Families who cook for many people need a freestanding gas range for a kitchen with ordinary cabinets. Six pans must cook at once on top, over an oven that takes large trays. The cook often has one hand full, so opening the oven should also bring the lower dish forward, and the cook should be able to stand close to the opening to lift it out. Between meals the burners are covered, and the cover must not fall on a hand. Pans are stored under the oven.

Every burner lights without a match. The oven's gas must shut off if its flame dies. The range must not tip when someone leans on the open door. Spills and daily wiping are normal use. We plan to sell 60,000 a year.

| Need | Target or limit |
|---|---|
| Space | gap of 762 mm between cabinets, worktops 914 mm high |
| Cooktop's rim above the floor | 890 to 930 mm |
| Mass | at most 60 kg |
| Top burners | gentlest at most 1.6 kW, strongest at least 3 kW |
| Oven | at least 120 litres and 3 kW, 150 to 270 °C |
| Oven shelves | two, each with 10 kg in a tray 450 mm wide |
| Lower dish, as the oven opens | at least 120 mm forward |
| Cook's distance from the opening | 300 mm or less |
| Pull to open, at the handle's middle | at most 60 N |
| Open door | 150 N down at its middle; 100 N on the handle against its stop |
| Burner cover | stays at any angle where it is left |
| Gas | LP at up to 3.5 kPa, 1/2-14 NPT female inlet at the rear |
| Electricity | 120 V household outlet |

**Design reasoning**

## What the gap and the trays fix

The 762 mm gap sets the body at 756 mm wide. From the floor up come the pan drawer, the oven's burner box, the oven, 25 mm of glass wool and the gas train. The oven is 644 mm wide, 437 mm high and 501 mm deep: 141 litres, less about 2 for the ribs in its walls.

Three load cases matter:

- 150 N down at the middle of the open door, 364 mm from the hinge. Over the 616 mm between the hinges this alone pulls 150 × 364 / 616 = 89 N at the upper one.
- 100 N on the far end of the handle against the stop, 716 mm from the hinge.
- 10 kg on a rack that has been drawn out.

## The main choices

| Question | Chosen | Rejected, and why |
|---|---|---|
| Burner grid | three across, two deep: burners 233 × 228 mm apart in a 710 × 488 mm well | two across, three deep: only 163 mm a pan from front to rear |
| Oven door | hinged at the right | drop-down: the same 609 mm tall door would lie between cook and dish |
| Lower dish | rack drawn by a link from the door | rack pulled by hand: a second reach into a hot oven |
| Lid | springs and friction in its hinges | friction alone: it must hold 11.5 N m, so lifting takes 23 N m |
| Knobs | sloped panel at the front | rear panel: the cook reaches over six flames |

The two large burners stand at opposite corners, rear left and front right, so that large pans do not crowd each other.

## A door that draws the rack

An eye on the door, 66 mm from the hinge axis, pulls a 5 mm wire link hooked into the lower rack. Over the door's 108 degrees the rack comes forward 145 mm. The middles of its front guides are then still 85 mm behind the front frame's face; with twice the travel they would be 60 mm in front of it. The middle of the rack stays between front and rear guides, so a centred dish does not tip it.

The link pulls at up to 55 degrees to the rack's path, which presses the guides sideways. I estimate that the rack would bind near the end of the swing if friction reached 0.43.

The upper rack is moved by hand. Dips in its side wires meet a stop 235 mm out, and it lifts over that to come out.

## Hanging and holding the door

The door turns on a 10 mm pin below and a 6 mm pin above, with a bronze washer under its weight. A second 10 mm pin, 18 mm from the axis, runs in a slot in the lower hinge and ends the swing, so the link never does. The stop case puts 100 × 716 / 18 = 4.0 kN on that pin, or 51 MPa of shear. A 3 mm brace behind the frame carries this to both sides. A 1.5 mm plate behind the right side's flange spreads the upper hinge's pull.

A two-jawed catch of 0.5 mm spring strip holds the door on its hollow silicone seal. Room air rises between two panes. Both lie on 1 mm silicone strips, so that glass and steel can grow differently.

## Seven flames from one inlet

A regulator holds 2.5 kPa and feeds a 20 mm square manifold with seven valves. Jets of 0.65, 0.8 and 1.0 mm give 1.4, 2.1 and 3.3 kW. For the largest: 0.785 mm² × 51.6 m/s × 0.85 × 95 MJ/m³ = 3.3 kW. The oven takes the largest too. Its jet stands behind the oven, outside the burner box, where it draws room air. The oven's valve closes by a spring unless a heated thermocouple holds it open.

Burnt gas leaves through a flue that opens behind the cooktop, between the lid's hinges. The cord's terminals sit on the back panel, away from the heat shield over the oven.

## A lid that stays put

The lid weighs on its hinges with 11.5 N m when shut. Two 5 N m springs leave at most 2.7 N m unbalanced, and 4 N m of friction holds that. Lifting takes at most (2.7 + 4) / 0.548 = 12 N at the edge. The lid opens to 95 degrees, just past upright.

## Pieces, materials and processes

| Pieces | Material | Process at 60,000 a year | What it asks |
|---|---|---|---|
| Sides, liner roof and pan, door stiles | DC01, 0.6 and 0.8 mm | blank, bend, then powder coat or enamel | one thickness a piece |
| Front frame, liner sides and back, flue, door panel | DC01, 0.6 and 0.8 mm | draw, trim, pierce, enamel | sloped walls, holes cut after drawing |
| Cooktop | stainless 304, 0.7 mm | draw, pierce, brush | rounded well and seats |
| Back, rails, shields | galvanised DX51D, 0.5 to 1 mm | blank, flange | no later coat |
| Lower hinge, door sill, brace, lid posts | S355, 2.5 and 3 mm | blank or progressive die, bend | a cold-forming grade, as inside radii are under one thickness |
| Racks, link | hard-drawn low-carbon steel wire, 3 to 6 mm | bend, resistance weld, chrome | wires that cross and touch |
| Grates | cast iron | sand cast, enamel | draft, fingers 6 to 8 mm thick |
| Burner heads, jet holders | aluminium A380 | die cast | draft, ports open upward |
| Burner caps | DC01, 1.5 mm | draw, enamel | shallow rims |
| Jets | brass C360 | turn, drill | short orifice |
| Handle, lid edges, lid leaves | aluminium 6063-T6 | extrude, saw; bend the handle | constant section |
| Knobs; feet | PA6-GF30; PP-GF30 | injection mould | even walls, draft |

Bought: glass, wool, seals, regulator, valves, thermostat, tube fittings, spark parts, cord fittings, lid hinges and fasteners.

## Order of assembly

1. Join rails, drawer guides, burner shield, feet and sides; lower in the hinge brace.
2. Weld and enamel the oven with its front frame; fit burner and wool, and slide it in from the front.
3. Fit the heat shield. Lower in the gas train, made up on the bench, then add the oven's jet from behind.
4. Fit cooktop, control panel and knobs, then the wired back.
5. Add burner heads, caps, grates, lid, seal, oven floor and racks.
6. Raise the finished door onto its upper pin and the link's hook, bolt the lower hinge under it, and slide in the drawer. Pack the anti-tip bracket, which the fitter screws to the floor.

## Check against the brief

| Target | Verdict |
|---|---|
| 762 mm gap | Missed by 1 mm: cooktop 757, or 761 over its side screws, but 763 over the door's. The door needs the cooktop's flat screw heads: 756 + 2 × 2 = 760. The cooktop's 761 then leaves under 1 mm in all, so its tolerance is to be worked out. The opening door's corner also swings about 8 mm past the gap; how far forward the cabinet fronts beside it may stand must be settled |
| Rim at 890 to 930 mm | Missed: 945; the well inside it is at 927. Feet 20 mm shorter bring the rim to 925; the floor bracket must come down with them |
| 60 kg | Missed: 62 kg. Door panes of 3 mm instead of 4, the inner one on a 2 mm bed so that it still presses the seal, the outer one under 2 mm handle washers so that the screws don't bottom, save (0.46 + 0.32) × 2.5 = 1.95 kg, and lighter grates must save the rest; the strength of both is to be tested, and the first range weighed |
| Six pans; burner output | Six places met, for pans up to 228 mm each; 1.4 and 3.3 kW worked, to be tested |
| Oven | Volume met, about 139 litres against 120; 3.3 kW to be tested; thermostat spans 125 to 300 °C, even heat to be tested |
| 10 kg a shelf | To be tested. If the upper cross wire takes half, 25 N × 205 mm / 21.2 mm³ = 240 MPa, against 355. The 450 mm tray fits: the narrower rack is 574 mm wide |
| Dish forward 120 mm | Met by geometry: 145 mm; that the loaded rack never binds is to be tested |
| Cook within 300 mm | Met: the drawn rack stands 63 mm out |
| Pull of 60 N | To be tested; estimate 48 N, or 55 with rough friction. It climbs steeply as the rack nears binding, so the friction of greasy guides is to be measured first |
| Open door's loads | To be tested |
| Cover stays put | Not shown yet: nominally 4 N m against 2.7, but the hinges' tolerances, heat and wear are to be worked out and tested |
| Gas inlet, 120 V | Inlet thread and plug met; steady 2.5 kPa from a 3.5 kPa supply to be tested |
| Matchless lighting, flame failure | Provided; to be tested |
| No tipping | Depends on the floor bracket; without it about 130 N on the door's free edge tips the range, by estimate. The strength of the bracket, its floor screws and the 1 mm rail under its tongue is still to be worked out, then tested |
| Spills, wiping | To be tested; the well holds 5 mm of liquid below the burner seats, and grates, caps and heads lift off |
| Pans under the oven | Drawer provided, for pans up to about 110 mm tall |

Other weak spots must be mended too. Only silicone bonds the lid's rail into its hinge leaves, though the jaws carry the moment by shape. Leaves and rail must also hook into each other, to hold the rail if that bond lets go. The glass too is held in the rail by silicone alone; its bond is to be pull-tested, hot and aged. The cord's cores (about 99 °C, rated 105) and the spark module's base (about 140 °C, rated 150) are estimates with little margin, to be measured in the first heating test. Before it, the cord's entry and terminals must move lower on the back, into cooler air, and the module onto spacers above its shield.

Still open, as the model below has none of these changes yet:

- No release without them, as someone could be hurt: the lid's hooked rail, and the cooler cord and module.
- No release without them, as the brief sets the limit: feet, door screws and mass.

design.py (build123d, millimetres) builds the pieces and their assembly, and ends with product, the parts list, where each made piece names the folder of its shop programs. Its other words: bodies: what moves as one, the first standing still; joins: how the copies of a body hold; joints: a tree, each at 0 in the pose drawn; holds_by: the pair that keeps a setting, or hand, or load; lifts_off: kept on by its weight, or free to be pulled out; stops: copies that meet at the end of a range; loops: pins that close a linkage; cables: drawn only; order: each copy with the way it comes from, and how far; show: about six seconds of the product at work; comes_out: pulls right out; beside: lies by the product; bends: pressed aside as the other moves; carries: the load of its use; yearly: how many are made in a year; spec: the ratings, loads, sizes and flows of such a product; turn: leaves its place by turning. Part 1 of 4:

FILE: design.py
"""Six-burner gas range with a glass lid, and a side-hinged oven door that draws out the lower rack."""

from math import atan2, cos, degrees, pi, radians, sin, sqrt, tan

from build123d import *


RIGHT, LEFT, REAR, FRONT, UP, DOWN = (1, 0, 0), (-1, 0, 0), (0, 1, 0), (0, -1, 0), (0, 0, 1), (0, 0, -1)
SIDES = (-1, 1)
STAND, HANG = (Align.CENTER, Align.CENTER, Align.MIN), (Align.CENTER, Align.CENTER, Align.MAX)

# Body: x = 0 is its middle, y = 0 the face of the front frame
HALF, DEPTH, TOP, BASE, TOP_Y = 378, 545, 945, 62, (38, 549)
SKIN_T, SHIELD_T, STAINLESS_T, FRAME_T, RAIL_T, PLATE_T, BRACKET_T, POST_T, HINGE_T = 0.6, 0.5, 0.7, 0.8, 1, 1.5, 2, 2.5, 3
FLANGE_X, FLANGE_TOP, SCREW_X, TOP_SCREW_Z = 350, 890, 361, 861
BACK_Y, BACK_HALF, BACK_TOP, EAVE, BLOCK_EARS = 580, 338, 918, (536, 923), 26
RAIL_Y, RAIL_W, FOOT_X, FOOT_W = (33, 512), 60, 338, 76
FRAME_HALF, FRAME_Z, RIM_H, LAND_X, LAND_H, BROW_Z, BROW_H, BROW_TILT = 374, (234, FLANGE_TOP), 2, -357, 1, 867, 9, 6
TAPPING, CLEAR, PILOT, M4_CLEAR, M5_CLEAR, TAG_T, M4_NUT = 4.2, 4.8, 3.2, 4.5, 5.5, 0.5, 3.2  # a tapping screw and its two holes first

# Drawer
DRAWER_Z, DRAWER_Y, PULL_Z, PULL_W, PULL_H, PULL_DEEP = (51, 250), -30, 201, 208, 34, 24
GUIDE_X, GUIDE_TOP, PAN_END = 346, 175, 470
POCKET, PULL_WALL, PULL_LIP, GRIP_HALF = (PULL_W - 5, PULL_H - 5), 1.8, 4, 80

# Oven
OVEN_HALF, OVEN_Z, OVEN_R = 322, (314, 742), 50
LINER_Y, ROOF_Z, LEDGE_Z, PAN_Z, LINER_R, DISH = (FRAME_T - RIM_H, 500), 745, 308, 250, 45, 10
WALL_X, WALL_Z, TAB = OVEN_HALF + SKIN_T, (352, 698), 14
LEVELS, RIB_H, RIB_W, GROOVE_W = (404, 486, 568, 650), 10, 30, 5
RECESS_HALF, DIP, DIP_Y, DIP_RUN, RACK_OUT = 130, 6, 68, 4.5, 235  # the upper rack's stop
FLOOR_HALF, FLOOR_Y, FLOOR_RISE = 276, (4, 497), 4
DISH_Y, WOOL_T = LINER_Y[1] + DISH, 25
FLUE_W, FLUE_Y, FLUE_Z, FLUE_RIM, OUTLET = 236, (TOP_Y[1] + 1.5, 570), (652, 930), 12, (160, 24, 704)  # its mouth has 4300 mm2, the oven's outlet 3700
SHIELD_Z = ROOF_Z + SKIN_T + WOOL_T
OVEN_BURNER_D, OVEN_BURNER_WALL, OVEN_BURNER_Z, OVEN_BURNER_Y, FLAT_L, STAND_OFF = 25, 0.8, 272, (32, 528), 46, 22
OVEN_PORT_D, OVEN_PORT_Y, AIR_D, AIR_Y = 2.4, range(114, 411, 8), 15, 511  # the air holes lie behind the oven, and give 55% primary air
OVEN_PORTS = [(OVEN_PORT_D, y, s * 90) for s in SIDES for y in OVEN_PORT_Y]  # across, along, and turn from the top
OVEN_PORTS += [(1.6, OVEN_PORT_Y[-1], turn) for turn in (110, *range(-66, 67, 22))]  # take the spark, and carry the flame to the other row
BULB_D, BULB_X, BULB_Z, BULB_GAP, CLIP_REACH, CAPILLARY_X = 5, (120, 250), 698, 10, 14, 268
GASKET_X, GASKET_Z, GASKET_R, GASKET_W, GASKET_H, GASKET_WALL = 332, (370, 752), 60, 10, 7.5, 0.7

# Racks
WIRE_D, THIN_D, RACK_L, RACK_R, WIRE_PITCH = 6, 3, 400, 12, 57.5
UPPER_HALF, LOWER_HALF, LOWER_Y, GUIDE_HALF = 317, 284, 140, 318.5
CROSS_L, THIN_L = 2 * UPPER_HALF - WIRE_D, RACK_L + WIRE_D - 2
GUIDE_D, GUIDE_R, GUIDE_Y, TIE_D, TIE_X, TIE_L = 5, 10, (-55, 155), 4, 301, 240
LOOP_X, LOOP_Y, LOOP_R, LOOP_NECK = 87, -46, 6.5, 28
LINK_D, LINK_R, LINK_DROP, LINK_TAIL = 5, 5.5, 5.8, 205

# Door, drawn shut
HINGE_X, HINGE_Y, DOOR_OPEN = 364, -27, 108
DOOR_HALF, DOOR_Z, DOOR_Y, STILE_W, GLASS_T = 375, (261, 870), (-13, -42), 45, 4
WINDOW_HALF, WINDOW_Z, HEADER_Z = 332, (361, 745), 766
PANE_HALF, PANE_Z, PANE_BED, PANE_REACH = 344, (300, HEADER_Z - 2), 1, 9
OUTER_Y, BED_INSET = DOOR_Y[1] - FRAME_T - PANE_BED, 12  # the outer pane lies on four strips, so far in from the panel's edges
STILE_KEY_W, STILE_KEY_L, STILE_KEY_H, STILE_KEY_X, STILE_KEY_Z, STILE_KEY_ROOM = 14, 40, 2, 352, 311, 3
STILE_PLATE_Z = 315
STILE_PLATE_HOLES = [STILE_PLATE_Z + z for z in (-41, -15, 15, 41)]  # two for the sill, and two for the link's eye
PIN_D, SILL_PIN_D, PIN_HEAD, STOP_R, STOP_SHUT, WASHER_T, SILL_VENT_X = 6, 10, 1.5, 18, 149, 1, (85, 225)  # pins and stop
EYE_X, EYE_Y, EYE_Z = 308, 7.5, 395
HANDLE_Z, HANDLE_X, HANDLE_FOOT, HANDLE_BOW, HANDLE_SECTION, HANDLE_TAP = 843, 343, 9, 15, (13, 26, 5), 9.7
CATCH_X, CATCH_Z, CATCH_T, CATCH_W, CATCH_HALF, STRIKER_Y, FIN_X, FIN_Z = -360, 660, 0.5, 16, 15, -20, -339, 274
KEEPER_WINDOW = (8, 23)  # leaves the fin room for its arc and the door's sag

# Cooktop and control panel
WELL, SEAT, SKIRT, ROW_Y, ROW_GAP, COLUMN = 927, 932, 927, 291, 114, 233
SLOPE, PANEL_Y, PANEL_LOW, KNOB_RUN, TICK, TICK_R, TICK_DEEP = 25, -50, 892, 49.5, (4, 1), 30.5, 0.2
TOP_HALF, KNOB_X = HALF + STAINLESS_T, (-293, -209, -125, 125, 209, 293)
VALVE_X, KNOB_LIFT, KNOB_D, KNOB_H, KNOB_WALL, BUTTON_D = (*KNOB_X, 0), 4.5, 51, 27, 1.8, 18
KNOB_PUSH, SEAT_D, SEAT_DEEP, SEAT_DRAFT, CLIP_L = 3, 7.1, KNOB_H - KNOB_WALL, 0.6, 14  # the seat of the clip that grips the stem
GRATE_L, GRATE_H, GRATE_LOW, FINGER_PITCH, PAD_H = 478, 58, TOP + 1 - WELL, 57, 3
CAP_T, CAP_EDGE, CAP_H, PORT_W, PORT_H, RING_BORE, HEAD_FLOOR = 1.5, 4.5, 5, 2, 4.5, 109, (4, 6.5)
SIDE_GRATE, MIDDLE_GRATE, GRATE_FEET = 128, 115.5, [(x, y) for x in (-96, 96) for y in (-219, 219)]
THROAT_Z, INSERT_Z, INSERT_T, GATE, THIRDS = -12, 13, 2.5, (13.5, 2), [Rot(0, 0, turn) for turn in (90, 210, 330)]
CROWN_H, CARRY_OVER = 1.5, (14, 1.5)
CAPS = {"Small": (76, 15, 24), "Medium": (90, 15, 30), "Ring": (145, 21.5, 42)}  # across, height of its rim over the cooktop, ports
BURNERS = [("Ring", -COLUMN, ROW_Y + ROW_GAP), ("Small", -COLUMN, ROW_Y - ROW_GAP), ("Small", 0, ROW_Y - ROW_GAP),
           ("Medium", 0, ROW_Y + ROW_GAP), ("Ring", COLUMN, ROW_Y - ROW_GAP), ("Medium", COLUMN, ROW_Y + ROW_GAP)]  # in the knobs' order

# Gas, for LP at 2.5 kPa
JETS = {"Small": 0.65, "Medium": 0.8, "Ring": 1}  # 1.4, 2.1 and 3.3 kW; the oven takes the largest
THROATS = {"Small": 9.5, "Medium": 11.5, "Ring": 14}  # each draws 68 to 71% primary air
JET_THREAD, JET_PITCH, JET_HEX, JET_HEAD, JET_SHANK, JET_BORE, JET_RELIEF = 6, 0.75, 8, 4, 7.5, 2.5, (1.5, 4.8)
CUP_D, CUP_DEEP, EAR_X, INLET_Z, INLET_Y, SOCKET, PASSAGE_D = 30, 28, 26, -42, -14, 8, 4
NUT_THREAD, NUT_PITCH, NUT_DEEP, CONE_DEEP, TUBE_DEEP = 10, 1, 7.5, 9.5, 13  # the inlet takes an M10 x 1 tube nut, whose olive seals on the cone
TUBE_D, TUBE_WALL, TUBE_R, OVEN_TUBE_X = 6.35, 0.9, 22, 180
PIPE_D, PIPE_WALL, PIPE_X, PIPE_Z, PIPE_END, REGULATOR_Y = 12.7, 1.5, -251, 815, 502, 516
NPT_D, NPT_PITCH, NPT_DEEP = 17.1, 1.411, 10  # 3/8-18 NPT, on the regulator and its union
MANIFOLD, MANIFOLD_WALL, MANIFOLD_HALF, VALVE_H, SPIGOT_D, STEM_D, STEM_FLAT, OUTLET_L = 20, 1.5, 312, 54, 8, 6, 4.5, 28
SPIGOT_L, SPIGOT_HOLE, PIPE_HOLE = MANIFOLD - MANIFOLD_WALL - 1.5, SPIGOT_D + 0.2, PIPE_D + 0.3
TURN_TOP, TURN_OVEN, SPARK_GAP, TIP_D, SEAL = 160, 250, 4, 1.5, (4.9, 8.6, 1)
TIP_H = {kind: rim - 3 for kind, (_, rim, _) in CAPS.items()}  # the spark strikes the bare head between its ports
TICKS = {x: (0, 90, TURN_TOP) if x else (0, 90, 130, 170, 210, TURN_OVEN) for x in VALVE_X}

# Lid, drawn shut about its pivot
PIVOT_Y, PIVOT_Z, LID_POSE, LID_OPEN = 561, 989, 42, 95
LID_HALF, LID_Y, LID_Z, LEAF_X, POST_X, STRIP_HALF, STRIP_H, BUMPER_H = 368, (-20, -548), 2, (130, 348), 350, 370, 8.6, 6
RAIL_SLOT, RAIL_SLOT_X, RAIL_SLOT_Y = (62, 5), (-67, 0, 67), LID_Y[1] + 5
# The springs in the two brakes carry the lid's 11.5 N m to within 2.7 N m at every angle, and their friction holds 4
BARREL_D, LEAF_PORT, BRAKE_D, BRAKE_L, BRAKE_TAIL, BRAKE_SQUARE, KEY, KEY_TURN, BED = 24, 19.7, 20, 30, 80, 12, (4, 11.5), 162, 0.25


def facing(way, *points):
    """Places whose z axis points that way."""
    return [Plane(point, z_dir=way).location for point in points]


def behind(t, *screws):
    """Places behind a sheet, from left to right; each set of screws comes with the thickness that it clamps."""
    return sorted((place * Pos(0, 0, -grip - t) for places, grip in screws for place in places), key=lambda place: place.position.X)


def seated(level, x, d):
    """Height of a wire that lies on the lower flank of a groove."""
    return level - GROOVE_W / 2 - (WALL_X - x) * tan(radians(30)) + d / 2 / cos(radians(30))


PANEL = Pos(0, TOP_Y[0], TOP) * Rot(SLOPE, 0, 0) * Pos(0, -KNOB_RUN, 0)
GAS, BUTTON = PANEL * Pos(0, 0, -VALVE_H), PANEL * Pos(345, 10)
DOOR = Pos(HINGE_X, HINGE_Y) * Rot(0, 0, DOOR_OPEN) * Pos(-HINGE_X, -HINGE_Y)
LID = Pos(0, PIVOT_Y, PIVOT_Z) * Rot(-LID_POSE, 0, 0)
UPPER = Pos(0, LINER_Y[1] - (RACK_L + WIRE_D) / 2, seated(LEVELS[2], UPPER_HALF, WIRE_D))
LOWER = Pos(0, LOWER_Y, seated(LEVELS[0], GUIDE_HALF, GUIDE_D) + (GUIDE_D + WIRE_D) / 2)
LOOP, EYE = (LOWER * Pos(LOOP_X, LOOP_Y)).position, (DOOR * Pos(EYE_X, EYE_Y, EYE_Z)).position
HOLDERS = [*(Pos(x, y, SEAT - STAINLESS_T) for _, x, y in BURNERS), Plane((0, LINER_Y[1] + SKIN_T + STAND_OFF, OVEN_BURNER_Z), UP, FRONT).location]
JET_SEAT, INLET = Pos(0, 0, -CUP_DEEP), Pos(0, INLET_Y, INLET_Z) * Rot(90, 0, 0)
HOLDER_BORES = [(JET_SEAT, JET_THREAD - JET_PITCH, 1 - INLET_Z - CUP_DEEP), (INLET, NUT_THREAD - NUT_PITCH, CONE_DEEP), (INLET, 6.5, TUBE_DEEP + 0.5)]
TUBE_Z = SEAT - STAINLESS_T + INLET_Z
OUTLET_Z = (TUBE_Z - GAS.position.Z) / cos(radians(SLOPE))
OUTLET_Y = (GAS * Pos(0, 0, OUTLET_Z)).position.Y + OUTLET_L
ELECTRODES = [*(Pos(x, y - CAPS[kind][0] / 2 - SPARK_GAP - 0.5, SEAT) for kind, x, y in BURNERS), Pos(16.6, OVEN_PORT_Y[-1], PAN_Z)]
THERMOCOUPLE = Pos(-19, OVEN_PORT_Y[-3], PAN_Z)
PIVOT = Pos(HINGE_X, HINGE_Y)
SILL_PINS = [Pos(0, 0, DOOR_Z[0]) * PIVOT * Rot(0, 0, STOP_SHUT) * Pos(r, 0) for r in (0, STOP_R)]
HINGE_Z = (DOOR_Z[0] - HINGE_T - WASHER_T, DOOR_Z[1] + HINGE_T + 1)
PULL = Plane.XZ.location * Pos(0, PULL_Z, -DRAWER_Y)
BUMPERS = facing(REAR, *((LAND_X, DOOR_Y[0], z) for z in (380, 560)))  # the shut door lies on them
MODULE, SHIELD_TAB = (Pos(x, y, SHIELD_Z + SHIELD_T) for x, y in ((-120, 300), (-310, 400)))
BLOCK, EARTH = (Plane.XZ.location * Pos(x, 750, SHIELD_T - BACK_Y) for x in (-235, -295))  # on the back, which stays cool enough for the cord
GLAND, FUSE = facing(REAR, (-195, BACK_Y, 820), (-195, BACK_Y, 860))
EARTH_TABS = [*facing(RIGHT, (SKIN_T - HALF, 300, 870)), *facing(LEFT, (HALF - SKIN_T, 300, 870)),
              Plane.XZ.location * Pos(-167, BROW_Z, BROW_H) * Rot(BROW_TILT + 180, 0, 0) * Pos(0, 24, FRAME_T),
              *facing(REAR, (340, TOP_Y[0] + STAINLESS_T, 931)), *facing(FRONT, (340, TOP_Y[0] - STAINLESS_T, 933)), SHIELD_TAB]
MODULE_POSTS, BLOCK_POSTS = [(13 * k - 39, -12) for k in range(7)] + [(-13, 12), (13, 12), (39, 12)], [(x, y) for x in (-9, 9) for y in (-8, 8)]
EARTH_TAGS = [EARTH * Pos(0, 0, TAG_T + k * (2 * TAG_T + M4_NUT)) for k in (0, 1)]  # that of the tabs' leads, and the cord's under a nut of its own
PLUG, WOOL_PINS = Pos(-195, 720), facing(REAR, *((s * 235, DISH_Y + SKIN_T, 650) for s in SIDES))
SIDE_STUDS, ROOF_STUDS = range(380, 690, 102), range(-264, 265, 88)
STUDS = facing(FRONT, *((s * GASKET_X, -RIM_H, z) for s in SIDES for z in SIDE_STUDS), *((x, -RIM_H, GASKET_Z[1]) for x in ROOF_STUDS),
               *((s * (GASKET_X - GASKET_R * (1 - cos(a))), -RIM_H, GASKET_Z[1] - GASKET_R * (1 - sin(a))) for s in SIDES for a in (pi / 6, pi / 3)))
OUTER_BEDS = [Pos(0, OUTER_Y + PANE_BED / 2, sum(DOOR_Z) / 2) * Rot(0, turn, 0) * Pos(s * (half - BED_INSET), 0)
              for turn, half in ((0, DOOR_HALF), (90, (DOOR_Z[1] - DOOR_Z[0]) / 2)) for s in SIDES]
PANE_CLIPS = [Plane((s * x, DOOR_Y[0] + FRAME_T, z), way, REAR).location for s in SIDES  # two under the inner pane, and two at its sides
              for x, z, way in ((PANE_HALF - 6, PANE_Z[0] - PANE_REACH, UP), (PANE_HALF + PANE_REACH + 0.5, PANE_Z[1] - 15, (-s, 0, 0)))]

# Screws, by the middle of the face that bears
FOOT_SCREWS = facing(UP, *((s * SCREW_X, y, BASE + SKIN_T) for s in SIDES for y in RAIL_Y))
FRAME_SCREWS = facing(FRONT, (SCREW_X, 0, CATCH_Z), (SCREW_X, 0, 300))
PLATE_SCREWS = facing(FRONT, (-SCREW_X, -PLATE_T, TOP_SCREW_Z), (-294, -PLATE_T, 266), (-SCREW_X, -PLATE_T, FIN_Z))
HINGE_BOLTS, HINGE_SCREWS = (facing(FRONT, *((x, -HINGE_T, z) for x in xs)) for xs, z in (((284, 332), 270), ((334, SCREW_X), TOP_SCREW_Z)))
CATCH_SCREW = facing(FRONT, (CATCH_X, -CATCH_T, CATCH_Z))
BACK_SCREWS = facing(REAR, *((s * SCREW_X, DEPTH + SHIELD_T, z) for s in SIDES for z in (100, 450)))
POST_SCREWS = facing(REAR, *((s * (SCREW_X + 8), DEPTH + SHIELD_T + POST_T, z) for s in SIDES for z in (710, 845, 875)))
FLUE_SCREWS = facing(REAR, *((s * (FLUE_W / 2 + FLUE_RIM + 21), BACK_Y, 730) for s in SIDES))
SHIELD_SCREWS = facing(FRONT, *((s * 200, LINER_Y[1] - SHIELD_T, SHIELD_Z + 12) for s in SIDES))
MANIFOLD_SCREWS = facing(FRONT, *((s * (MANIFOLD_HALF + x), 0, FLANGE_TOP - 7) for s in SIDES for x in (13, 27)))
JET_SCREWS = facing(FRONT, *((s * 38, LINER_Y[1], OVEN_BURNER_Z) for s in SIDES))
TOP_SCREWS, PANEL_SCREWS = ([place for s in SIDES for place in facing((s, 0, 0), *((s * TOP_HALF, y, z) for y, z in spots))]
                            for spots in (((90, 934), (500, 934)), ((14, 902), (27, 912))))
HOLDER_SCREWS = [holder * Pos(s * EAR_X, 0, t) for holder, t in zip(HOLDERS, [STAINLESS_T] * 6 + [RAIL_T]) for s in SIDES]
BURNER_SCREW = facing(UP, (0, OVEN_BURNER_Y[0] + 10, OVEN_BURNER_Z + OVEN_BURNER_WALL))
CLIP_SCREWS = [Plane((x, DISH_Y - SHIELD_T, BULB_Z + CLIP_REACH), LEFT, FRONT).location for x in (BULB_X[0] + 25, BULB_X[1] - 25)]
UNIT_SCREWS = [MODULE * Pos(-58, 0, 2), MODULE * Pos(58, 0, 2)]
BLOCK_SCREWS = facing(REAR, *((BLOCK * Pos(s * BLOCK_EARS, 0, -SHIELD_T)).position for s in SIDES))
REGULATOR_SCREWS = facing(REAR, *((PIPE_X + s * 32, BACK_Y, PIPE_Z) for s in SIDES))
CORNER_SCREWS, STRIKER_SCREWS, SILL_SCREWS, EYE_SCREWS = (
    [place for s in sides for place in facing((s, 0, 0), *((s * (DOOR_HALF + t), HINGE_Y, z) for z in heights))]
    for sides, t, heights in ((SIDES, HINGE_T, (782, 842)), ([-1], PLATE_T, (CATCH_Z - 22, CATCH_Z + 22)),
                              (SIDES, HINGE_T, STILE_PLATE_HOLES[:2]), ([1], HINGE_T, STILE_PLATE_HOLES[2:])))
HANDLE_SCREWS = facing(REAR, *((s * HANDLE_X, DOOR_Y[1] + FRAME_T, HANDLE_Z) for s in SIDES))

# Spring nuts give the tapping screws a full thread behind thin sheet, and lock them; the tangs that clip them to the sheet are left off
SIDE_NUTS = behind(SKIN_T, (FRAME_SCREWS[:1], FRAME_T), (FRAME_SCREWS[1:], FRAME_T + HINGE_T), (CATCH_SCREW, CATCH_T + FRAME_T),
                   (PLATE_SCREWS[:1], PLATE_T + FRAME_T), (HINGE_SCREWS[1:], HINGE_T + FRAME_T + PLATE_T),
                   (PLATE_SCREWS[2:], PLATE_T + FRAME_T + HINGE_T), (BACK_SCREWS, SHIELD_T), (POST_SCREWS, POST_T + SHIELD_T), (TOP_SCREWS + PANEL_SCREWS, STAINLESS_T))
FRAME_NUTS = behind(FRAME_T, (PLATE_SCREWS[1:2], PLATE_T), (HINGE_SCREWS[:1], HINGE_T))
MANIFOLD_NUTS, PANE_NUTS, JET_NUTS = behind(BRACKET_T, (MANIFOLD_SCREWS, FRAME_T)), behind(FRAME_T, (PANE_CLIPS, FRAME_T)), behind(RAIL_T, (JET_SCREWS, SKIN_T))
FLUE_NUTS, OVEN_NUTS = (behind(SKIN_T, (screws, SHIELD_T)) for screws in (FLUE_SCREWS, CLIP_SCREWS + SHIELD_SCREWS))
SHIELD_NUTS, BLOCK_NUTS = behind(SHIELD_T, (UNIT_SCREWS, 2)), behind(2, (BLOCK_SCREWS, SHIELD_T))
DOOR_NUTS = behind(FRAME_T, (CORNER_SCREWS, HINGE_T), (STRIKER_SCREWS, PLATE_T), (SILL_SCREWS[:2], HINGE_T), (SILL_SCREWS[2:] + EYE_SCREWS, HINGE_T + BRACKET_T))
WELD_NUTS = behind(FRAME_T + SKIN_T + HINGE_T, (HINGE_BOLTS, HINGE_T))

# Features

def holes(d, places, reach=6):
    with Locations(*places):
        Cylinder(d / 2, 2 * reach, mode=Mode.SUBTRACT)


def slots(length, width, places, turn=0):
    with BuildSketch(*places) as sketch:
        SlotOverall(length, width, turn)
    extrude(sketch.sketch.faces(), 3, both=True, mode=Mode.SUBTRACT)


def block(x, y, z, mode=Mode.ADD):
    with Locations((sum(x) / 2, sum(y) / 2, sum(z) / 2)):
        Box(*(abs(b - a) for a, b in (x, y, z)), mode=mode)


def bent(plane, span, t, r, *points):
    """Sheet that lies left of the points, with inside radius r, over a span of the third axis."""
    near, way = [Vector(point) for point in points], sum(plane.z_dir)
    lefts = [Vector(UP).cross(b - a).normalized() for a, b in zip(near, near[1:])]
    far = [point + (a + b) * t / (1 + a.dot(b)) for point, a, b in zip(near, lefts[:1] + lefts, lefts + lefts[-1:])]
    with BuildSketch(plane.offset(way * span[0])) as section:
        with BuildLine():
            Polyline(*near, *far[::-1], close=True)
        make_face()
        for k, radius in enumerate(r if isinstance(r, list) else [r] * (len(points) - 2), 1):
            outside, inside = (near[k], far[k]) if lefts[k - 1].cross(lefts[k]).Z > 0 else (far[k], near[k])
            fillet(section.vertices().sort_by_distance(outside)[0], radius + t)
            fillet(section.vertices().sort_by_distance(inside)[0], radius)
    extrude(section.sketch, span[1] - span[0], dir=plane.z_dir * way)


def rounded(w, h, r, x=0, y=0, z=0):
    with BuildSketch(Plane((x, y, z))) as sketch:
        RectangleRounded(w, h, r) if r else Rectangle(w, h)
    return sketch.sketch.face()


def disc(d, x=0, y=0, z=0):
    return Face(Wire.make_circle(d / 2, Plane((x, y, z))))


def hexagon(across):
    with BuildSketch() as sketch:
        RegularPolygon(across / 2, 6, major_radius=False)
    return sketch.sketch.face()


def tapered(face, height, slope):
    """A level face drawn up, or down if the height is negative, with walls that slope inward."""
    boss = Solid.extrude_taper(face, (0, 0, abs(height)), slope)
    return boss if height > 0 else boss.mirror(Plane(face))


def emboss(part, outlines, height, slope, r, tilt=0):
    """Raises the outlines, or sinks them if the height is negative, and blends their tops and roots. A top may tilt about x."""
    top, mode = Plane(Pos(outlines[0].center()) * Pos(0, 0, height) * Rot(tilt, 0, 0)), Mode.ADD if height > 0 else Mode.SUBTRACT
    bosses = [tapered(face, height * (2 if tilt else 1), slope) for face in outlines]
    add([boss.split(top, Keep.BOTTOM if height > 0 else Keep.TOP) if tilt else boss for boss in bosses], mode=mode)
    fillet([edge for edge in part.edges(Select.LAST) if any(abs((edge @ 0 - edge @ 1).dot(way)) < 1e-4 for way in (Vector(UP), top.z_dir))], r)


def drawn(form, t, pull=UP, skirts=()):
    """The sheet over a form's top, and over those of its sides that are skirts."""
    foot = lambda shape: min(Vector(corner).dot(Vector(pull)) for corner in shape.vertices())
    low = foot(form) + 0.01
    return form.offset_3d([face for face in form.faces() if foot(face) < low and not any(abs(face.normal_at().dot(Vector(way))) > 0.5 for way in skirts)], -t)


def route(r, *points):
    with BuildLine() as path:
        FilletPolyline(*points, radius=r)
    return path.wire()


def swept(path, d, wall=0):
    with BuildPart() as part:
        with BuildSketch(Plane(path @ 0, z_dir=path % 0)):
            Circle(d / 2)
            if wall:
                Circle(d / 2 - wall, mode=Mode.SUBTRACT)
        sweep(path=path)
    return part.part


def turned(*points, mode=Mode.ADD):
    with BuildSketch(Plane.XZ) as section:
        with BuildLine():
            Polyline(*points, close=True)
        make_face()
    revolve(section.sketch.faces(), Axis.Z, mode=mode)


def handed(part, side):
    return part if side > 0 else part.mirror(Plane.YZ)


# Body

def make_side(side):
    with BuildPart() as part:
        bent(Plane.XY, (BASE + 4, FLANGE_TOP), SKIN_T, 2, (FLANGE_X, FRAME_T), (HALF, FRAME_T), (HALF, DEPTH), (FLANGE_X, DEPTH))
        bent(Plane.XZ, (5, DEPTH - 4), SKIN_T, 2, (FLANGE_X, BASE), (HALF, BASE), (HALF, BACK_TOP))
        bent(Plane.XZ, (50, DEPTH - 4), SKIN_T, 2, (HALF, FLANGE_TOP), (HALF, TOP - STAINLESS_T), (HALF - 14, TOP - STAINLESS_T))
    with BuildPart() as panel:
        add(handed(part.part, side))
        holes(CLEAR, FOOT_SCREWS + FRAME_SCREWS + CATCH_SCREW + PLATE_SCREWS + HINGE_SCREWS + BACK_SCREWS + POST_SCREWS + TOP_SCREWS + PANEL_SCREWS)
    return panel.part


def make_back():
    """Its top reaches in under the cooktop's rim and sheds spills to the rear. The flue, and the air that cools its cover, rise through a notch."""
    notch = FLUE_W / 2 + FLUE_RIM + 1.5
    with BuildPart() as part:
        right = [(BACK_HALF, BACK_Y), (BACK_HALF, DEPTH + SHIELD_T), (HALF - 2, DEPTH + SHIELD_T)]
        bent(Plane.XY, (BASE + 10, BACK_TOP - 4), SHIELD_T, 1, *right[::-1], *((-x, y) for x, y in right))
        bent(Plane.YZ, (3 - BACK_HALF, BACK_HALF - 3), SHIELD_T, 1, (BACK_Y, FLANGE_TOP), (BACK_Y, BACK_TOP), EAVE)
        block((-notch, notch), (0, BACK_Y), (BACK_TOP - 4, TOP), Mode.SUBTRACT)
        holes(CLEAR, BACK_SCREWS + POST_SCREWS + FLUE_SCREWS + REGULATOR_SCREWS + BLOCK_SCREWS)
        holes(M4_CLEAR, [EARTH])
        holes(16.2, [GLAND])
        holes(13, [FUSE])
        holes(32, facing(REAR, (PIPE_X, BACK_Y, PIPE_Z)))
        slots(80, 8, [Plane.XZ.location * Pos(275, z, -BACK_Y) for z in (860, 876, 892)])  # vents, on the side away from the mains
        slots(120, 10, [Plane.XZ.location * Pos(x, z, -BACK_Y) for x in (-200, 0, 200) for z in (200, 220)])  # air for the oven burner
    return part.part


def make_base_rail():
    with BuildPart() as part:
        bent(Plane.YZ, (2 - HALF, HALF - 2), RAIL_T, 1, (RAIL_W / 2, -10), (RAIL_W / 2, 0), (-RAIL_W / 2, 0), (-RAIL_W / 2, -10))
        holes(CLEAR, [Pos(s * SCREW_X, 0) for s in SIDES])
    return part.part


def make_anti_tip_bracket():
    """The fitter screws it to the floor. The range slides back under its tongue, which holds the rear rail down."""
    y, z = RAIL_Y[1] + 47, BASE + 3
    with BuildPart() as part:
        bent(Plane.YZ, (2 - GUIDE_X, 62 - GUIDE_X), POST_T, 2.5, (RAIL_Y[1] + 8, z), (y, z), (y, 0), (y + 42, 0))
        holes(M5_CLEAR, [Pos(x - GUIDE_X, y + 16) for x in (14, 50)])
    return part.part


def make_foot():
    wall, high, neck = 2.5, BASE - RAIL_T, RAIL_W - 2 * RAIL_T - 1
    steps = [(0, FOOT_W, 86), (14, FOOT_W - 0.6, 85.4), (46, FOOT_W - 2, neck + 0.6), (high, FOOT_W - 2.6, neck)]  # height, width, length
    with BuildPart() as part:
        loft([rounded(w, length, 4, z=z) for z, w, length in steps], ruled=True)
        fillet(part.edges().group_by(Axis.Z)[-1], 1.5)
        loft([rounded(w - 2 * wall, length - 2 * wall, 1.5, z=min(z, high - wall)) for z, w, length in steps], ruled=True, mode=Mode.SUBTRACT)
        with Locations((SCREW_X - FOOT_X, 0, high - 1)):
            Cone(4, 4.3, 15, align=HANG)
        fillet(part.edges().filter_by_position(Axis.Z, high - wall - 0.01, high - wall + 0.01), 1)
        extrude(disc(3.5, SCREW_X - FOOT_X, z=high - 16), 16, taper=0.6, mode=Mode.SUBTRACT)
    return part.part


def form_front_frame():
    with BuildPart() as part:
        block((-FRAME_HALF, FRAME_HALF), (FRAME_Z[0], TOP), (-20, 0))
        emboss(part, [rounded(2 * OVEN_HALF + 52, OVEN_Z[1] - OVEN_Z[0] + 38, 68, y=sum(OVEN_Z) / 2 + 7)], RIM_H, 45, 2)
        emboss(part, [disc(36, -306, 790), rounded(510, 14, 6, y=272)], 2.5, 40, 2)
        emboss(part, [rounded(14, 246, 4, LAND_X - 1, 518), rounded(13, 100, 4, LAND_X, 342)], LAND_H, 45, 1.5)
        emboss(part, [rounded(606, 96, 20, y=BROW_Z)], BROW_H, 35, 3, tilt=BROW_TILT)
        split(bisect_by=Plane.XZ.offset(-FRAME_Z[1]))
    return Plane.XZ * part.part


def make_front_frame():
    with BuildPart() as part:
        add(drawn(form_front_frame(), FRAME_T, FRONT))
        extrude(Plane.XZ * rounded(2 * OVEN_HALF, OVEN_Z[1] - OVEN_Z[0], OVEN_R, y=sum(OVEN_Z) / 2), 5, both=True, mode=Mode.SUBTRACT)
        holes(CLEAR, FRAME_SCREWS + CATCH_SCREW + PLATE_SCREWS + HINGE_SCREWS + MANIFOLD_SCREWS)
        holes(M5_CLEAR, HINGE_BOLTS)
        holes(PILOT, STUDS)
        for length, heights in ((26, (316, 560, 810)), (14, (412, 462, 503, 768))):
            slots(length, 3, [Plane.XZ.location * Pos(s * (FRAME_HALF - 5), z) for s in SIDES for z in heights], 90)
        extrude(Plane.XZ * rounded(*(side + 2 for side in KEEPER_WINDOW), 2, FIN_X, FIN_Z), 3, both=True, mode=Mode.SUBTRACT)
    return part.part


def make_cover_plate(keeper=False):
    """The keeper's window takes the door's fin, and carries the shut door if it is leant on."""
    with BuildPart() as part:
        extrude(rounded(42, 28, 3, x=10), PLATE_T)
        holes(CLEAR, [Pos()])
        if keeper:
            extrude(rounded(*KEEPER_WINDOW, 1, FIN_X + SCREW_X), PLATE_T, mode=Mode.SUBTRACT)
    return part.part


def make_hinge_brace():
    """Behind the frame, it takes the door's weight and its stop from the lower hinge to both sides."""
    y, z, end = FRAME_T + SKIN_T, PAN_Z - 5, HALF - 3
    with BuildPart() as part:
        for span, top in (((-end, -FLANGE_X), 286), ((266, end), 286), ((FLANGE_X - 5, end), 345)):
            bent(Plane.YZ, span, HINGE_T, 2.5, (y, top), (y, z), (y + 38, z))
        block((-end, end), (y + 8, y + 38), (z, z + HINGE_T))
        holes(CLEAR, SIDE_NUTS)
        holes(7, WELD_NUTS)
    return part.part


def make_hinge_shim():
    """Fills the room between frame and brace beside the side's flange."""
    with BuildPart() as part:
        extrude(Plane.XZ.offset(-FRAME_T) * rounded(74, 28, 3, 308, 270), -SKIN_T)
        holes(7, HINGE_BOLTS)
    return part.part


def make_hinge_backer():
    """Behind the right side's flange, it spreads the upper hinge's pull along the corner. It fits any way round."""
    with BuildPart() as part:
        extrude(rounded(24, 56, 2), -PLATE_T)
        holes(CLEAR, [Pos()])
    return part.part


def make_heat_shield():
    rear = LINER_Y[1]
    with BuildPart() as part:
        bent(Plane.YZ, (3 - FLANGE_X, FLANGE_X - 3), SHIELD_T, 1, (8, SHIELD_Z + 20), (8, SHIELD_Z), (rear, SHIELD_Z), (rear, SHIELD_Z + 20))
        holes(CLEAR, SHIELD_SCREWS + SHIELD_NUTS)
    return part.part


def make_burner_shield():
    """Bright sheet that roofs the drawer and hides its pull from the burner box; the burner's air passes over it and cools it."""
    with BuildPart() as part:
        bent(Plane.YZ, (2 - GUIDE_X, GUIDE_X - 2), SHIELD_T, 1, (4, PAN_Z - 10), (4, GUIDE_TOP), (DISH_Y, GUIDE_TOP), (DISH_Y, GUIDE_TOP + 15))
    return part.part


def form_drawer_front():
    with BuildPart() as part:
        extrude(rounded(2 * HALF - 2, DRAWER_Z[1] - DRAWER_Z[0], 7, y=sum(DRAWER_Z) / 2), -DRAWER_Y)
        fillet(part.edges().group_by(Axis.Z)[-1], 3)
    return Plane.XZ * part.part


def make_drawer_front():
    with BuildPart() as part:
        add(drawn(form_drawer_front(), SKIN_T, FRONT, (RIGHT, UP)))
        slots(POCKET[0] + 0.6, POCKET[1] + 0.3, [PULL])
    return part.part


def pocket(inset=0, z=0):
    return tapered(rounded(*(side - 2 * inset for side in POCKET), 14 - inset, z=z), inset - PULL_DEEP - z, 3)


def make_drawer_pull():
    """Snaps into the drawer front; the fingers reach up behind its lip."""
    edge = POCKET[1] / 2
    with BuildPart() as part:
        extrude(rounded(PULL_W, PULL_H, 16.5), PULL_WALL)
        add(pocket())
        add(pocket(PULL_WALL, PULL_WALL), mode=Mode.SUBTRACT)
        for z, r in ((-PULL_DEEP, 2.6), (PULL_WALL - PULL_DEEP, 0.8), (PULL_WALL, 1)):
            fillet(part.edges().filter_by_position(Axis.Z, z - 0.01, z + 0.01), r)
        block((-GRIP_HALF, GRIP_HALF), (edge - 5, PULL_H), (3.5 - PULL_DEEP, -PULL_LIP), Mode.SUBTRACT)
        for s in SIDES:  # barbs
            with BuildSketch(Plane.YZ):
                Polygon((s * (edge - 0.5), -0.85), (s * (edge + 0.7), -0.85), (s * (edge - 0.5), -PULL_LIP), align=None)
            extrude(amount=GRIP_HALF / 2, both=True)
    return part.part


def make_drawer_pan():
    half, front, low, high = GUIDE_X - 2, DRAWER_Y + SKIN_T, BASE + FRAME_T, GUIDE_TOP - 2
    right = [(half, low), (half, high), (half - 8, high)]
    with BuildPart() as part:
        bent(Plane.XZ, (front + 3, PAN_END - 3), SKIN_T, 1.5, *((-x, z) for x, z in right[::-1]), *right)
        bent(Plane.YZ, (3 - half, half - 3), SKIN_T, 1.5, (front, high), (front, low), (PAN_END, low), (PAN_END, high - 2), (PAN_END + 8, high - 2))
    return part.part


def make_drawer_guide():
    half = (RAIL_Y[1] - RAIL_Y[0] + RAIL_W) / 2 - 2
    with BuildPart() as part:
        bent(Plane.XZ, (-half, half), FRAME_T, 1, (GUIDE_X - 24, BASE), (GUIDE_X, BASE), (GUIDE_X, GUIDE_TOP), (GUIDE_X - 18, GUIDE_TOP))
    return part.part


# Oven

def recessed_rib(length, top):
    """The dips of the upper rack run in its recess and stop at the end; to come out, the rack is lifted."""
    with BuildSketch() as sketch:
        add(rounded(length, RIB_W, 13, y=top - RIB_W / 2))
        Polygon(*((s * (RECESS_HALF - k * DIP_RUN), top - k * DIP) for s, k in ((1, -1), (-1, -1), (-1, 1), (1, 1))), align=None, mode=Mode.SUBTRACT)
        for z, r in ((top, 9), (top - DIP, 3)):
            fillet([corner for corner in sketch.vertices() if abs(corner.Y - z) < 0.01 and abs(corner.X) < RECESS_HALF + 1], r)
    return sketch.sketch.face()


def form_liner_side():
    length, (low, *high) = LINER_Y[1] - LINER_Y[0], LEVELS
    ribs = [rounded(length - 70, RIB_W, 13, y=low + s * (RIB_W + GROOVE_W) / 2) for s in SIDES]
    for level in high:  # these grooves are 3 wider, for that lift
        ribs += [recessed_rib(length - 70, level - GROOVE_W / 2), rounded(length - 70, RIB_W - 3, 13, y=level + (RIB_W + GROOVE_W + 3) / 2)]
    with BuildPart() as part:
        block((-length / 2, length / 2), WALL_Z, (-TAB - 2, 0))
        fillet(part.edges().filter_by(Axis.Y).group_by(Axis.Z)[-1], 2)
        emboss(part, ribs, RIB_H, 30, 3)
    return part.part


def make_liner_side():
    with BuildPart() as part:
        add(drawn(form_liner_side(), SKIN_T, UP, [RIGHT]))
        holes(PILOT, facing(RIGHT, *((s * (LINER_Y[1] - LINER_Y[0]) / 2, z, WALL_X - GASKET_X) for s in SIDES for z in SIDE_STUDS)))
    return part.part


def reliefs(half, ends, z):
    """Notches a sheet's two ends for flanges that reach so far to each side."""
    for y in ends:
        block((-half - 1, half + 1), (y - 3, y + 3), (z - 3, z + 3), Mode.SUBTRACT)


def make_liner_roof():
    """Its shoulders, like the pan's, butt against frame and back, and are laser welded there."""
    with BuildPart() as part:
        bent(Plane.XZ, LINER_Y, SKIN_T, LINER_R, (-OVEN_HALF, WALL_Z[1] - 12), (-OVEN_HALF, ROOF_Z), (OVEN_HALF, ROOF_Z), (OVEN_HALF, WALL_Z[1] - 12))
        reliefs(230, LINER_Y, ROOF_Z)
        bent(Plane.YZ, (-230, 230), SKIN_T, 1.5, (LINER_Y[0], ROOF_Z + TAB), (LINER_Y[0], ROOF_Z), (LINER_Y[1], ROOF_Z), (LINER_Y[1], ROOF_Z + TAB))
        holes(PILOT, STUDS)
    return part.part


def make_liner_pan():
    right = [(232, PAN_Z), (260, LEDGE_Z), (OVEN_HALF, LEDGE_Z), (OVEN_HALF, WALL_Z[0] + 12)]
    with BuildPart() as part:
        bent(Plane.XZ, LINER_Y, SKIN_T, [LINER_R, 1.5, 1.5, 1.5, 1.5, LINER_R], *right[::-1], *((-x, z) for x, z in right))
        block((-262, 262), (LINER_Y[0], FRAME_T), (PAN_Z - 1, LEDGE_Z + 1), Mode.SUBTRACT)  # only its ledges and shoulders reach into the frame's raised rim
        reliefs(225, (FRAME_T, LINER_Y[1]), PAN_Z)
        bent(Plane.YZ, (-225, 225), SKIN_T, 1.5, (LINER_Y[1], PAN_Z - TAB), (LINER_Y[1], PAN_Z), (FRAME_T, PAN_Z), (FRAME_T, PAN_Z - TAB))
        slots(60, 10, [Pos(s * 50, y, PAN_Z) for s in SIDES for y in (130, 210, 290, 370)], 90)
        holes(7.5, [ELECTRODES[-1], THERMOCOUPLE])  # 7.25 once enamelled
    return part.part


def form_liner_back():
    spread, middle, inner, outer = 54, 497, 113, 184
    with BuildSketch(Plane.XY.offset(-DISH)) as horseshoe:
        with Locations((0, middle)):
            SlotCenterToCenter(2 * spread, 2 * outer)
            SlotCenterToCenter(2 * spread, 2 * inner, mode=Mode.SUBTRACT)
            Polygon((spread, 0), (-spread, 0), (-spread - 130, -200), (spread + 130, -200), align=None, mode=Mode.SUBTRACT)
        fillet(horseshoe.vertices().filter_by_position(Axis.Y, 0, middle - 50), 14)
    with BuildPart() as part:
        block((-WALL_X - TAB - 2, WALL_X + TAB + 2), (PAN_Z - TAB - 2, SHIELD_Z + 22), (-30, 0))
        emboss(part, [rounded(604, 430, 40, y=527)], -DISH, 62, 8)
        emboss(part, horseshoe.sketch.faces(), 8, 42, 4)
    return Plane.XZ.offset(-LINER_Y[1]) * part.part


def make_liner_back():
    with BuildPart() as part:
        add(drawn(form_liner_back(), SKIN_T, FRONT))
        slots(*OUTLET[:2], [Plane.XZ.location * Pos(0, OUTLET[2], -DISH_Y)])
        holes(OVEN_BURNER_D + 0.5, HOLDERS[-1:], STAND_OFF + 2)
        holes(CLEAR, OVEN_NUTS + JET_SCREWS)
        holes(6, facing(REAR, (CAPILLARY_X, DISH_Y, BULB_Z)))  # for the capillary in its glass sleeve
    return part.part


def form_flue():
    """A hood over the oven's outlet, and a channel that ends in the open behind the cooktop, between the lid's hinges."""
    deep, half = FLUE_Y[1] - FLUE_Y[0] - SKIN_T, FLUE_W / 2 + FLUE_RIM
    with BuildPart() as part:
        block((-half, half), (FLUE_Z[0] - FLUE_RIM, TOP + 40), (-20, 0))
        emboss(part, [rounded(FLUE_W, TOP + 25 - FLUE_Z[0], 26, y=(TOP + 25 + FLUE_Z[0]) / 2)], deep, 15, 3)
        emboss(part, [rounded(FLUE_W - 22, 86, 26, y=OUTLET[2] + 3, z=deep)], FLUE_Y[0] - DISH_Y - SKIN_T, 20, 3)
        split(bisect_by=Plane.XZ.offset(-FLUE_Z[1]))
    return Plane.XZ.offset(SKIN_T - FLUE_Y[1]) * part.part


def make_flue():
    with BuildPart() as part:
        add(drawn(form_flue(), SKIN_T, FRONT))
        slots(*OUTLET[:2], [Plane.XZ.location * Pos(0, OUTLET[2], -DISH_Y)])
    return part.part


def make_flue_cover():
    """Shuts the flue; its two lugs hold it off the back, so that air rises between them."""
    half, z, rear = FLUE_W / 2 + FLUE_RIM, FLUE_SCREWS[0].position.Z, BACK_Y - SHIELD_T - SKIN_T
    right = [(half + 4, FLUE_Y[1]), (half + 12, rear), (half + 30, rear)]
    with BuildPart() as part:
        bent(Plane.XY, (z - 30, z + 30), SKIN_T, 1, *((-x, y) for x, y in right[::-1]), *right)
        block((-half, half), (FLUE_Y[1], FLUE_Y[1] + SKIN_T), (FLUE_Z[0] - FLUE_RIM, FLUE_Z[1]))
        holes(CLEAR, FLUE_SCREWS)
    return part.part

def form_oven_floor():
    with BuildPart() as part:
        block((-FLOOR_HALF, FLOOR_HALF), FLOOR_Y, (-20, 0))
        emboss(part, [rounded(390, 376, 20, y=285)], FLOOR_RISE, 55, 5)
    return part.part


def make_oven_floor():
    with BuildPart() as part:
        add(drawn(form_oven_floor(), SKIN_T))
        for s in SIDES:
            for y, length in ((195, 236), (400, 120)):
                extrude(rounded(20, length, 5, s * 238, y), 3, both=True, mode=Mode.SUBTRACT)
        holes(18, [Pos(0, 76)])
    return part.part


def make_flame_spreader():
    right = [(95, -15), (115, -SKIN_T), (133, -SKIN_T)]
    with BuildPart() as part:
        bent(Plane.XZ, (-160, 160), SKIN_T, 1.5, *((-x, z) for x, z in right[::-1]), *right)
    return part.part


def make_oven_burner():
    start, end = OVEN_BURNER_Y
    wide = pi * (OVEN_BURNER_D - OVEN_BURNER_WALL) / 2 + OVEN_BURNER_WALL
    flat, round_again = Plane.XZ.offset(-start - FLAT_L), Plane.XZ.offset(-start - FLAT_L - 1.2 * OVEN_BURNER_D)
    with BuildPart() as part:
        for wall, mode in ((0, Mode.ADD), (OVEN_BURNER_WALL - 0.02, Mode.SUBTRACT)):
            d = OVEN_BURNER_D - 2 * wall
            shut = flat * Face(Wire.make_ellipse(wide / 2 - wall, OVEN_BURNER_WALL - wall))
            loft([shut, round_again * disc(d)], mode=mode)
            extrude(round_again * disc(d), end - round_again.origin.Y, dir=REAR, mode=mode)
        block((-wide / 2, wide / 2), (start, start + FLAT_L), (-OVEN_BURNER_WALL, OVEN_BURNER_WALL))
        holes(CLEAR, [Pos(0, BURNER_SCREW[0].position.Y)])
        holes(AIR_D, facing(RIGHT, (0, AIR_Y, 0)), OVEN_BURNER_D)
        add([Pos(0, y) * Rot(0, turn, 0) * Solid.make_cylinder(d / 2, 4, Plane.XY.offset(OVEN_BURNER_D / 2 - 3)) for d, y, turn in OVEN_PORTS], mode=Mode.SUBTRACT)
    return part.part


def make_burner_bracket():
    top, y = OVEN_BURNER_Z - OVEN_BURNER_WALL - BRACKET_T, OVEN_BURNER_Y[0]
    with BuildPart() as part:
        bent(Plane.YZ, (-20, 20), BRACKET_T, 2, (y - 22, PAN_Z), (y - 2, PAN_Z), (y - 2, top), (y + 17, top))
        holes(PILOT + 0.1, BURNER_SCREW)
    return part.part


def make_jet_bracket():
    """Holds the oven's jet off the hot wall, and lets room air reach the burner's air holes."""
    foot, z = LINER_Y[1] + SKIN_T, OVEN_BURNER_Z
    right = [(25, foot + STAND_OFF - RAIL_T), (25, foot), (48, foot)]
    with BuildPart() as part:
        bent(Plane.XY, (z - 34, z + 34), RAIL_T, 1, *((-x, y) for x, y in right[::-1]), *right)
        holes(OVEN_BURNER_D + 0.5, HOLDERS[-1:])
        holes(M4_CLEAR, HOLDER_SCREWS[-2:])
        holes(CLEAR, JET_SCREWS)
    return part.part


def make_bulb_clip():
    """Cradles the bulb in the oven's air, clear of the wall; its jaws stand 0.2 closer than the bulb is thick."""
    low, high, end = BULB_GAP - SHIELD_T + 0.1, BULB_GAP + BULB_D + SHIELD_T - 0.1, CLIP_REACH + BULB_D / 2 + SHIELD_T
    with BuildPart() as part:
        bent(Plane.YZ, (-6, 6), SHIELD_T, 2, (-6, 0), (7, 0), (7, low), (end, low), (end, high), (CLIP_REACH - 2, high), (CLIP_REACH - 5, high + 1.5))
        holes(CLEAR, [Pos()])
    return part.part


def make_wool_wrap():
    with BuildPart() as part:
        x, z = WALL_X + SKIN_T, ROOF_Z + SKIN_T
        bent(Plane.XZ, (5, LINER_Y[1] - 4), WOOL_T, LINER_R + 1, (-x, PAN_Z + 35), (-x, z), (x, z), (x, PAN_Z + 35))
        holes(16, SHIELD_NUTS, 10)
    return part.part


def make_wool_pad():
    """Covers the oven's whole back, notched for the flue and the jet."""
    y, flue = (DISH_Y + SKIN_T, DISH_Y + SKIN_T + WOOL_T), FLUE_W / 2 + FLUE_RIM + 1
    with BuildPart() as part:
        block((-BACK_HALF, BACK_HALF), y, (PAN_Z - 10, SHIELD_Z))
        block((-flue, flue), y, (FLUE_Z[0] - FLUE_RIM - 1, TOP), Mode.SUBTRACT)
        block((-55, 55), y, (0, OVEN_BURNER_Z + 45), Mode.SUBTRACT)
        holes(THIN_D, WOOL_PINS, WOOL_T + 2)
        holes(16, WOOL_PINS, 0.6)
        holes(16, CLIP_SCREWS, 11)
        holes(6, facing(REAR, (CAPILLARY_X, DISH_Y, BULB_Z)), WOOL_T + 2)
    return part.part


def make_gasket():
    """Stretched by 5% from stud to stud, it stays taut when hot. The shut door squeezes it by a fifth, and feels 10 N of that at its catch."""
    low, high = GASKET_Z
    with BuildPart() as part:
        with BuildSketch(Plane((-GASKET_X, -RIM_H - GASKET_H / 2, low))):
            SlotOverall(GASKET_W, GASKET_H)
            SlotOverall(GASKET_W - 2 * GASKET_WALL, GASKET_H - 2 * GASKET_WALL, mode=Mode.SUBTRACT)
        sweep(path=route(GASKET_R, *((x, -RIM_H, z) for x, z in ((-GASKET_X, low), (-GASKET_X, high), (GASKET_X, high), (GASKET_X, low)))))
        with Locations(*STUDS):
            Cylinder(1.2, 3, align=HANG)
        with Locations(*(place * Pos(0, 0, -1.5) for place in STUDS)):
            Cone(1, PILOT / 2 + 0.5, 4, align=HANG)
    return part.part


# Racks

def path_rack_frame(half, dips=False):
    """Its ends are butt welded together"""
    y = RACK_L / 2
    dip = [(DIP_Y + s * (6 + run), z) for s, run, z in ((1, DIP_RUN, 0), (1, 0, -DIP), (-1, 0, -DIP), (-1, DIP_RUN, 0)) if dips]
    right = [(0.05, y, 0), (half, y, 0), *((half, *point) for point in dip), (half, -y, 0)]
    radii = [RACK_R, *[WIRE_D + 1] * len(dip), RACK_R]
    return route(radii + radii, *right, *((-x, y, z) for x, y, z in right[::-1]))


def make_rack_frame(half, dips=False):
    return swept(path_rack_frame(half, dips), WIRE_D)


def make_rod(d, length):
    with BuildPart() as part:
        Cylinder(d / 2, length, rotation=(90, 0, 0))
    return part.part


def path_loop_wire():
    end, a = LOWER_HALF - WIRE_D / 2, radians(LOOP_NECK)
    neck, waist = LOOP_R * (2 * cos(a) - 1), LOOP_Y + 2 * LOOP_R * sin(a)
    with BuildLine() as path:
        for s in SIDES:
            FilletPolyline((s * end, 0), (LOOP_X + s * neck, 0), (LOOP_X + s * neck, waist), radius=10)
            TangentArc((LOOP_X + s * neck, waist), (LOOP_X + s * LOOP_R * cos(a), LOOP_Y + LOOP_R * sin(a)), tangent=FRONT)
        CenterArc((LOOP_X, LOOP_Y), LOOP_R, 180 - LOOP_NECK, 180 + 2 * LOOP_NECK)
    return path.wire()


def make_loop_wire():
    return swept(path_loop_wire(), WIRE_D)


def path_rack_guide():
    nose = GUIDE_HALF - GUIDE_R
    with BuildLine() as path:
        Line((LOWER_HALF - 5, -GUIDE_R), (nose, -GUIDE_R))
        CenterArc((nose, 0), GUIDE_R, -90, 180)
        Line((nose, GUIDE_R), (LOWER_HALF - 5, GUIDE_R))
    return path.wire()


def make_rack_guide():
    return swept(path_rack_guide(), GUIDE_D)


def path_link():
    """From the tail that lies on the rack's loop to the hook that hangs in the door's eye."""
    over, tail = (WIRE_D + LINK_D) / 2, Vector(cos(radians(LINK_TAIL)), sin(radians(LINK_TAIL))) * 22
    hook = Vector(EYE.X - LOOP.X, EYE.Y - LOOP.Y)
    return route(LINK_R, tail + (0, 0, over), (0, 0, over), (0, 0, -LINK_DROP), hook + (0, 0, -LINK_DROP), hook + (0, 0, EYE_Z - LOOP.Z - 16))


def make_link():
    return swept(path_link(), LINK_D)


# Door

def form_door_panel():
    """Seen from the front: flanges at top and bottom, and two beads under the window. A stile lies flat on it only with its slot over a key."""
    with BuildPart() as part:
        block((-DOOR_HALF, DOOR_HALF), DOOR_Z, (DOOR_Y[1] - DOOR_Y[0] - FRAME_T, 0))
        fillet(part.edges().filter_by(Axis.X).group_by(Axis.Z)[-1], 2.5)
        emboss(part, [rounded(580, 16, 7, y=z) for z in (296, 326)], -3, 45, 2.5)
        emboss(part, [rounded(STILE_KEY_W, STILE_KEY_L, 6.5, s * STILE_KEY_X, STILE_KEY_Z) for s in SIDES], -STILE_KEY_H, 45, 2.5)
    return Plane.XZ.offset(FRAME_T - DOOR_Y[1]) * part.part


def make_door_panel():
    with BuildPart() as part:
        add(drawn(form_door_panel(), FRAME_T, FRONT, [UP]))
        block((-DOOR_HALF, DOOR_HALF), (DOOR_Y[1] + 8, 0), (DOOR_Z[1] - 5, DOOR_Z[1]), Mode.SUBTRACT)
        for s in SIDES:
            for z in DOOR_Z:
                block((s * (DOOR_HALF - 58), s * DOOR_HALF), (DOOR_Y[1] - 2, 0), (z - 4, z + 4), Mode.SUBTRACT)
        extrude(Plane.XZ.offset(-DOOR_Y[1]) * rounded(2 * WINDOW_HALF, WINDOW_Z[1] - WINDOW_Z[0], 4, y=sum(WINDOW_Z) / 2), 2, both=True, mode=Mode.SUBTRACT)
        slots(268, 14, [Pos(s * sum(SILL_VENT_X) / 2, HINGE_Y + 2, DOOR_Z[0]) for s in SIDES])
        holes(M5_CLEAR, HANDLE_SCREWS)
    return part.part
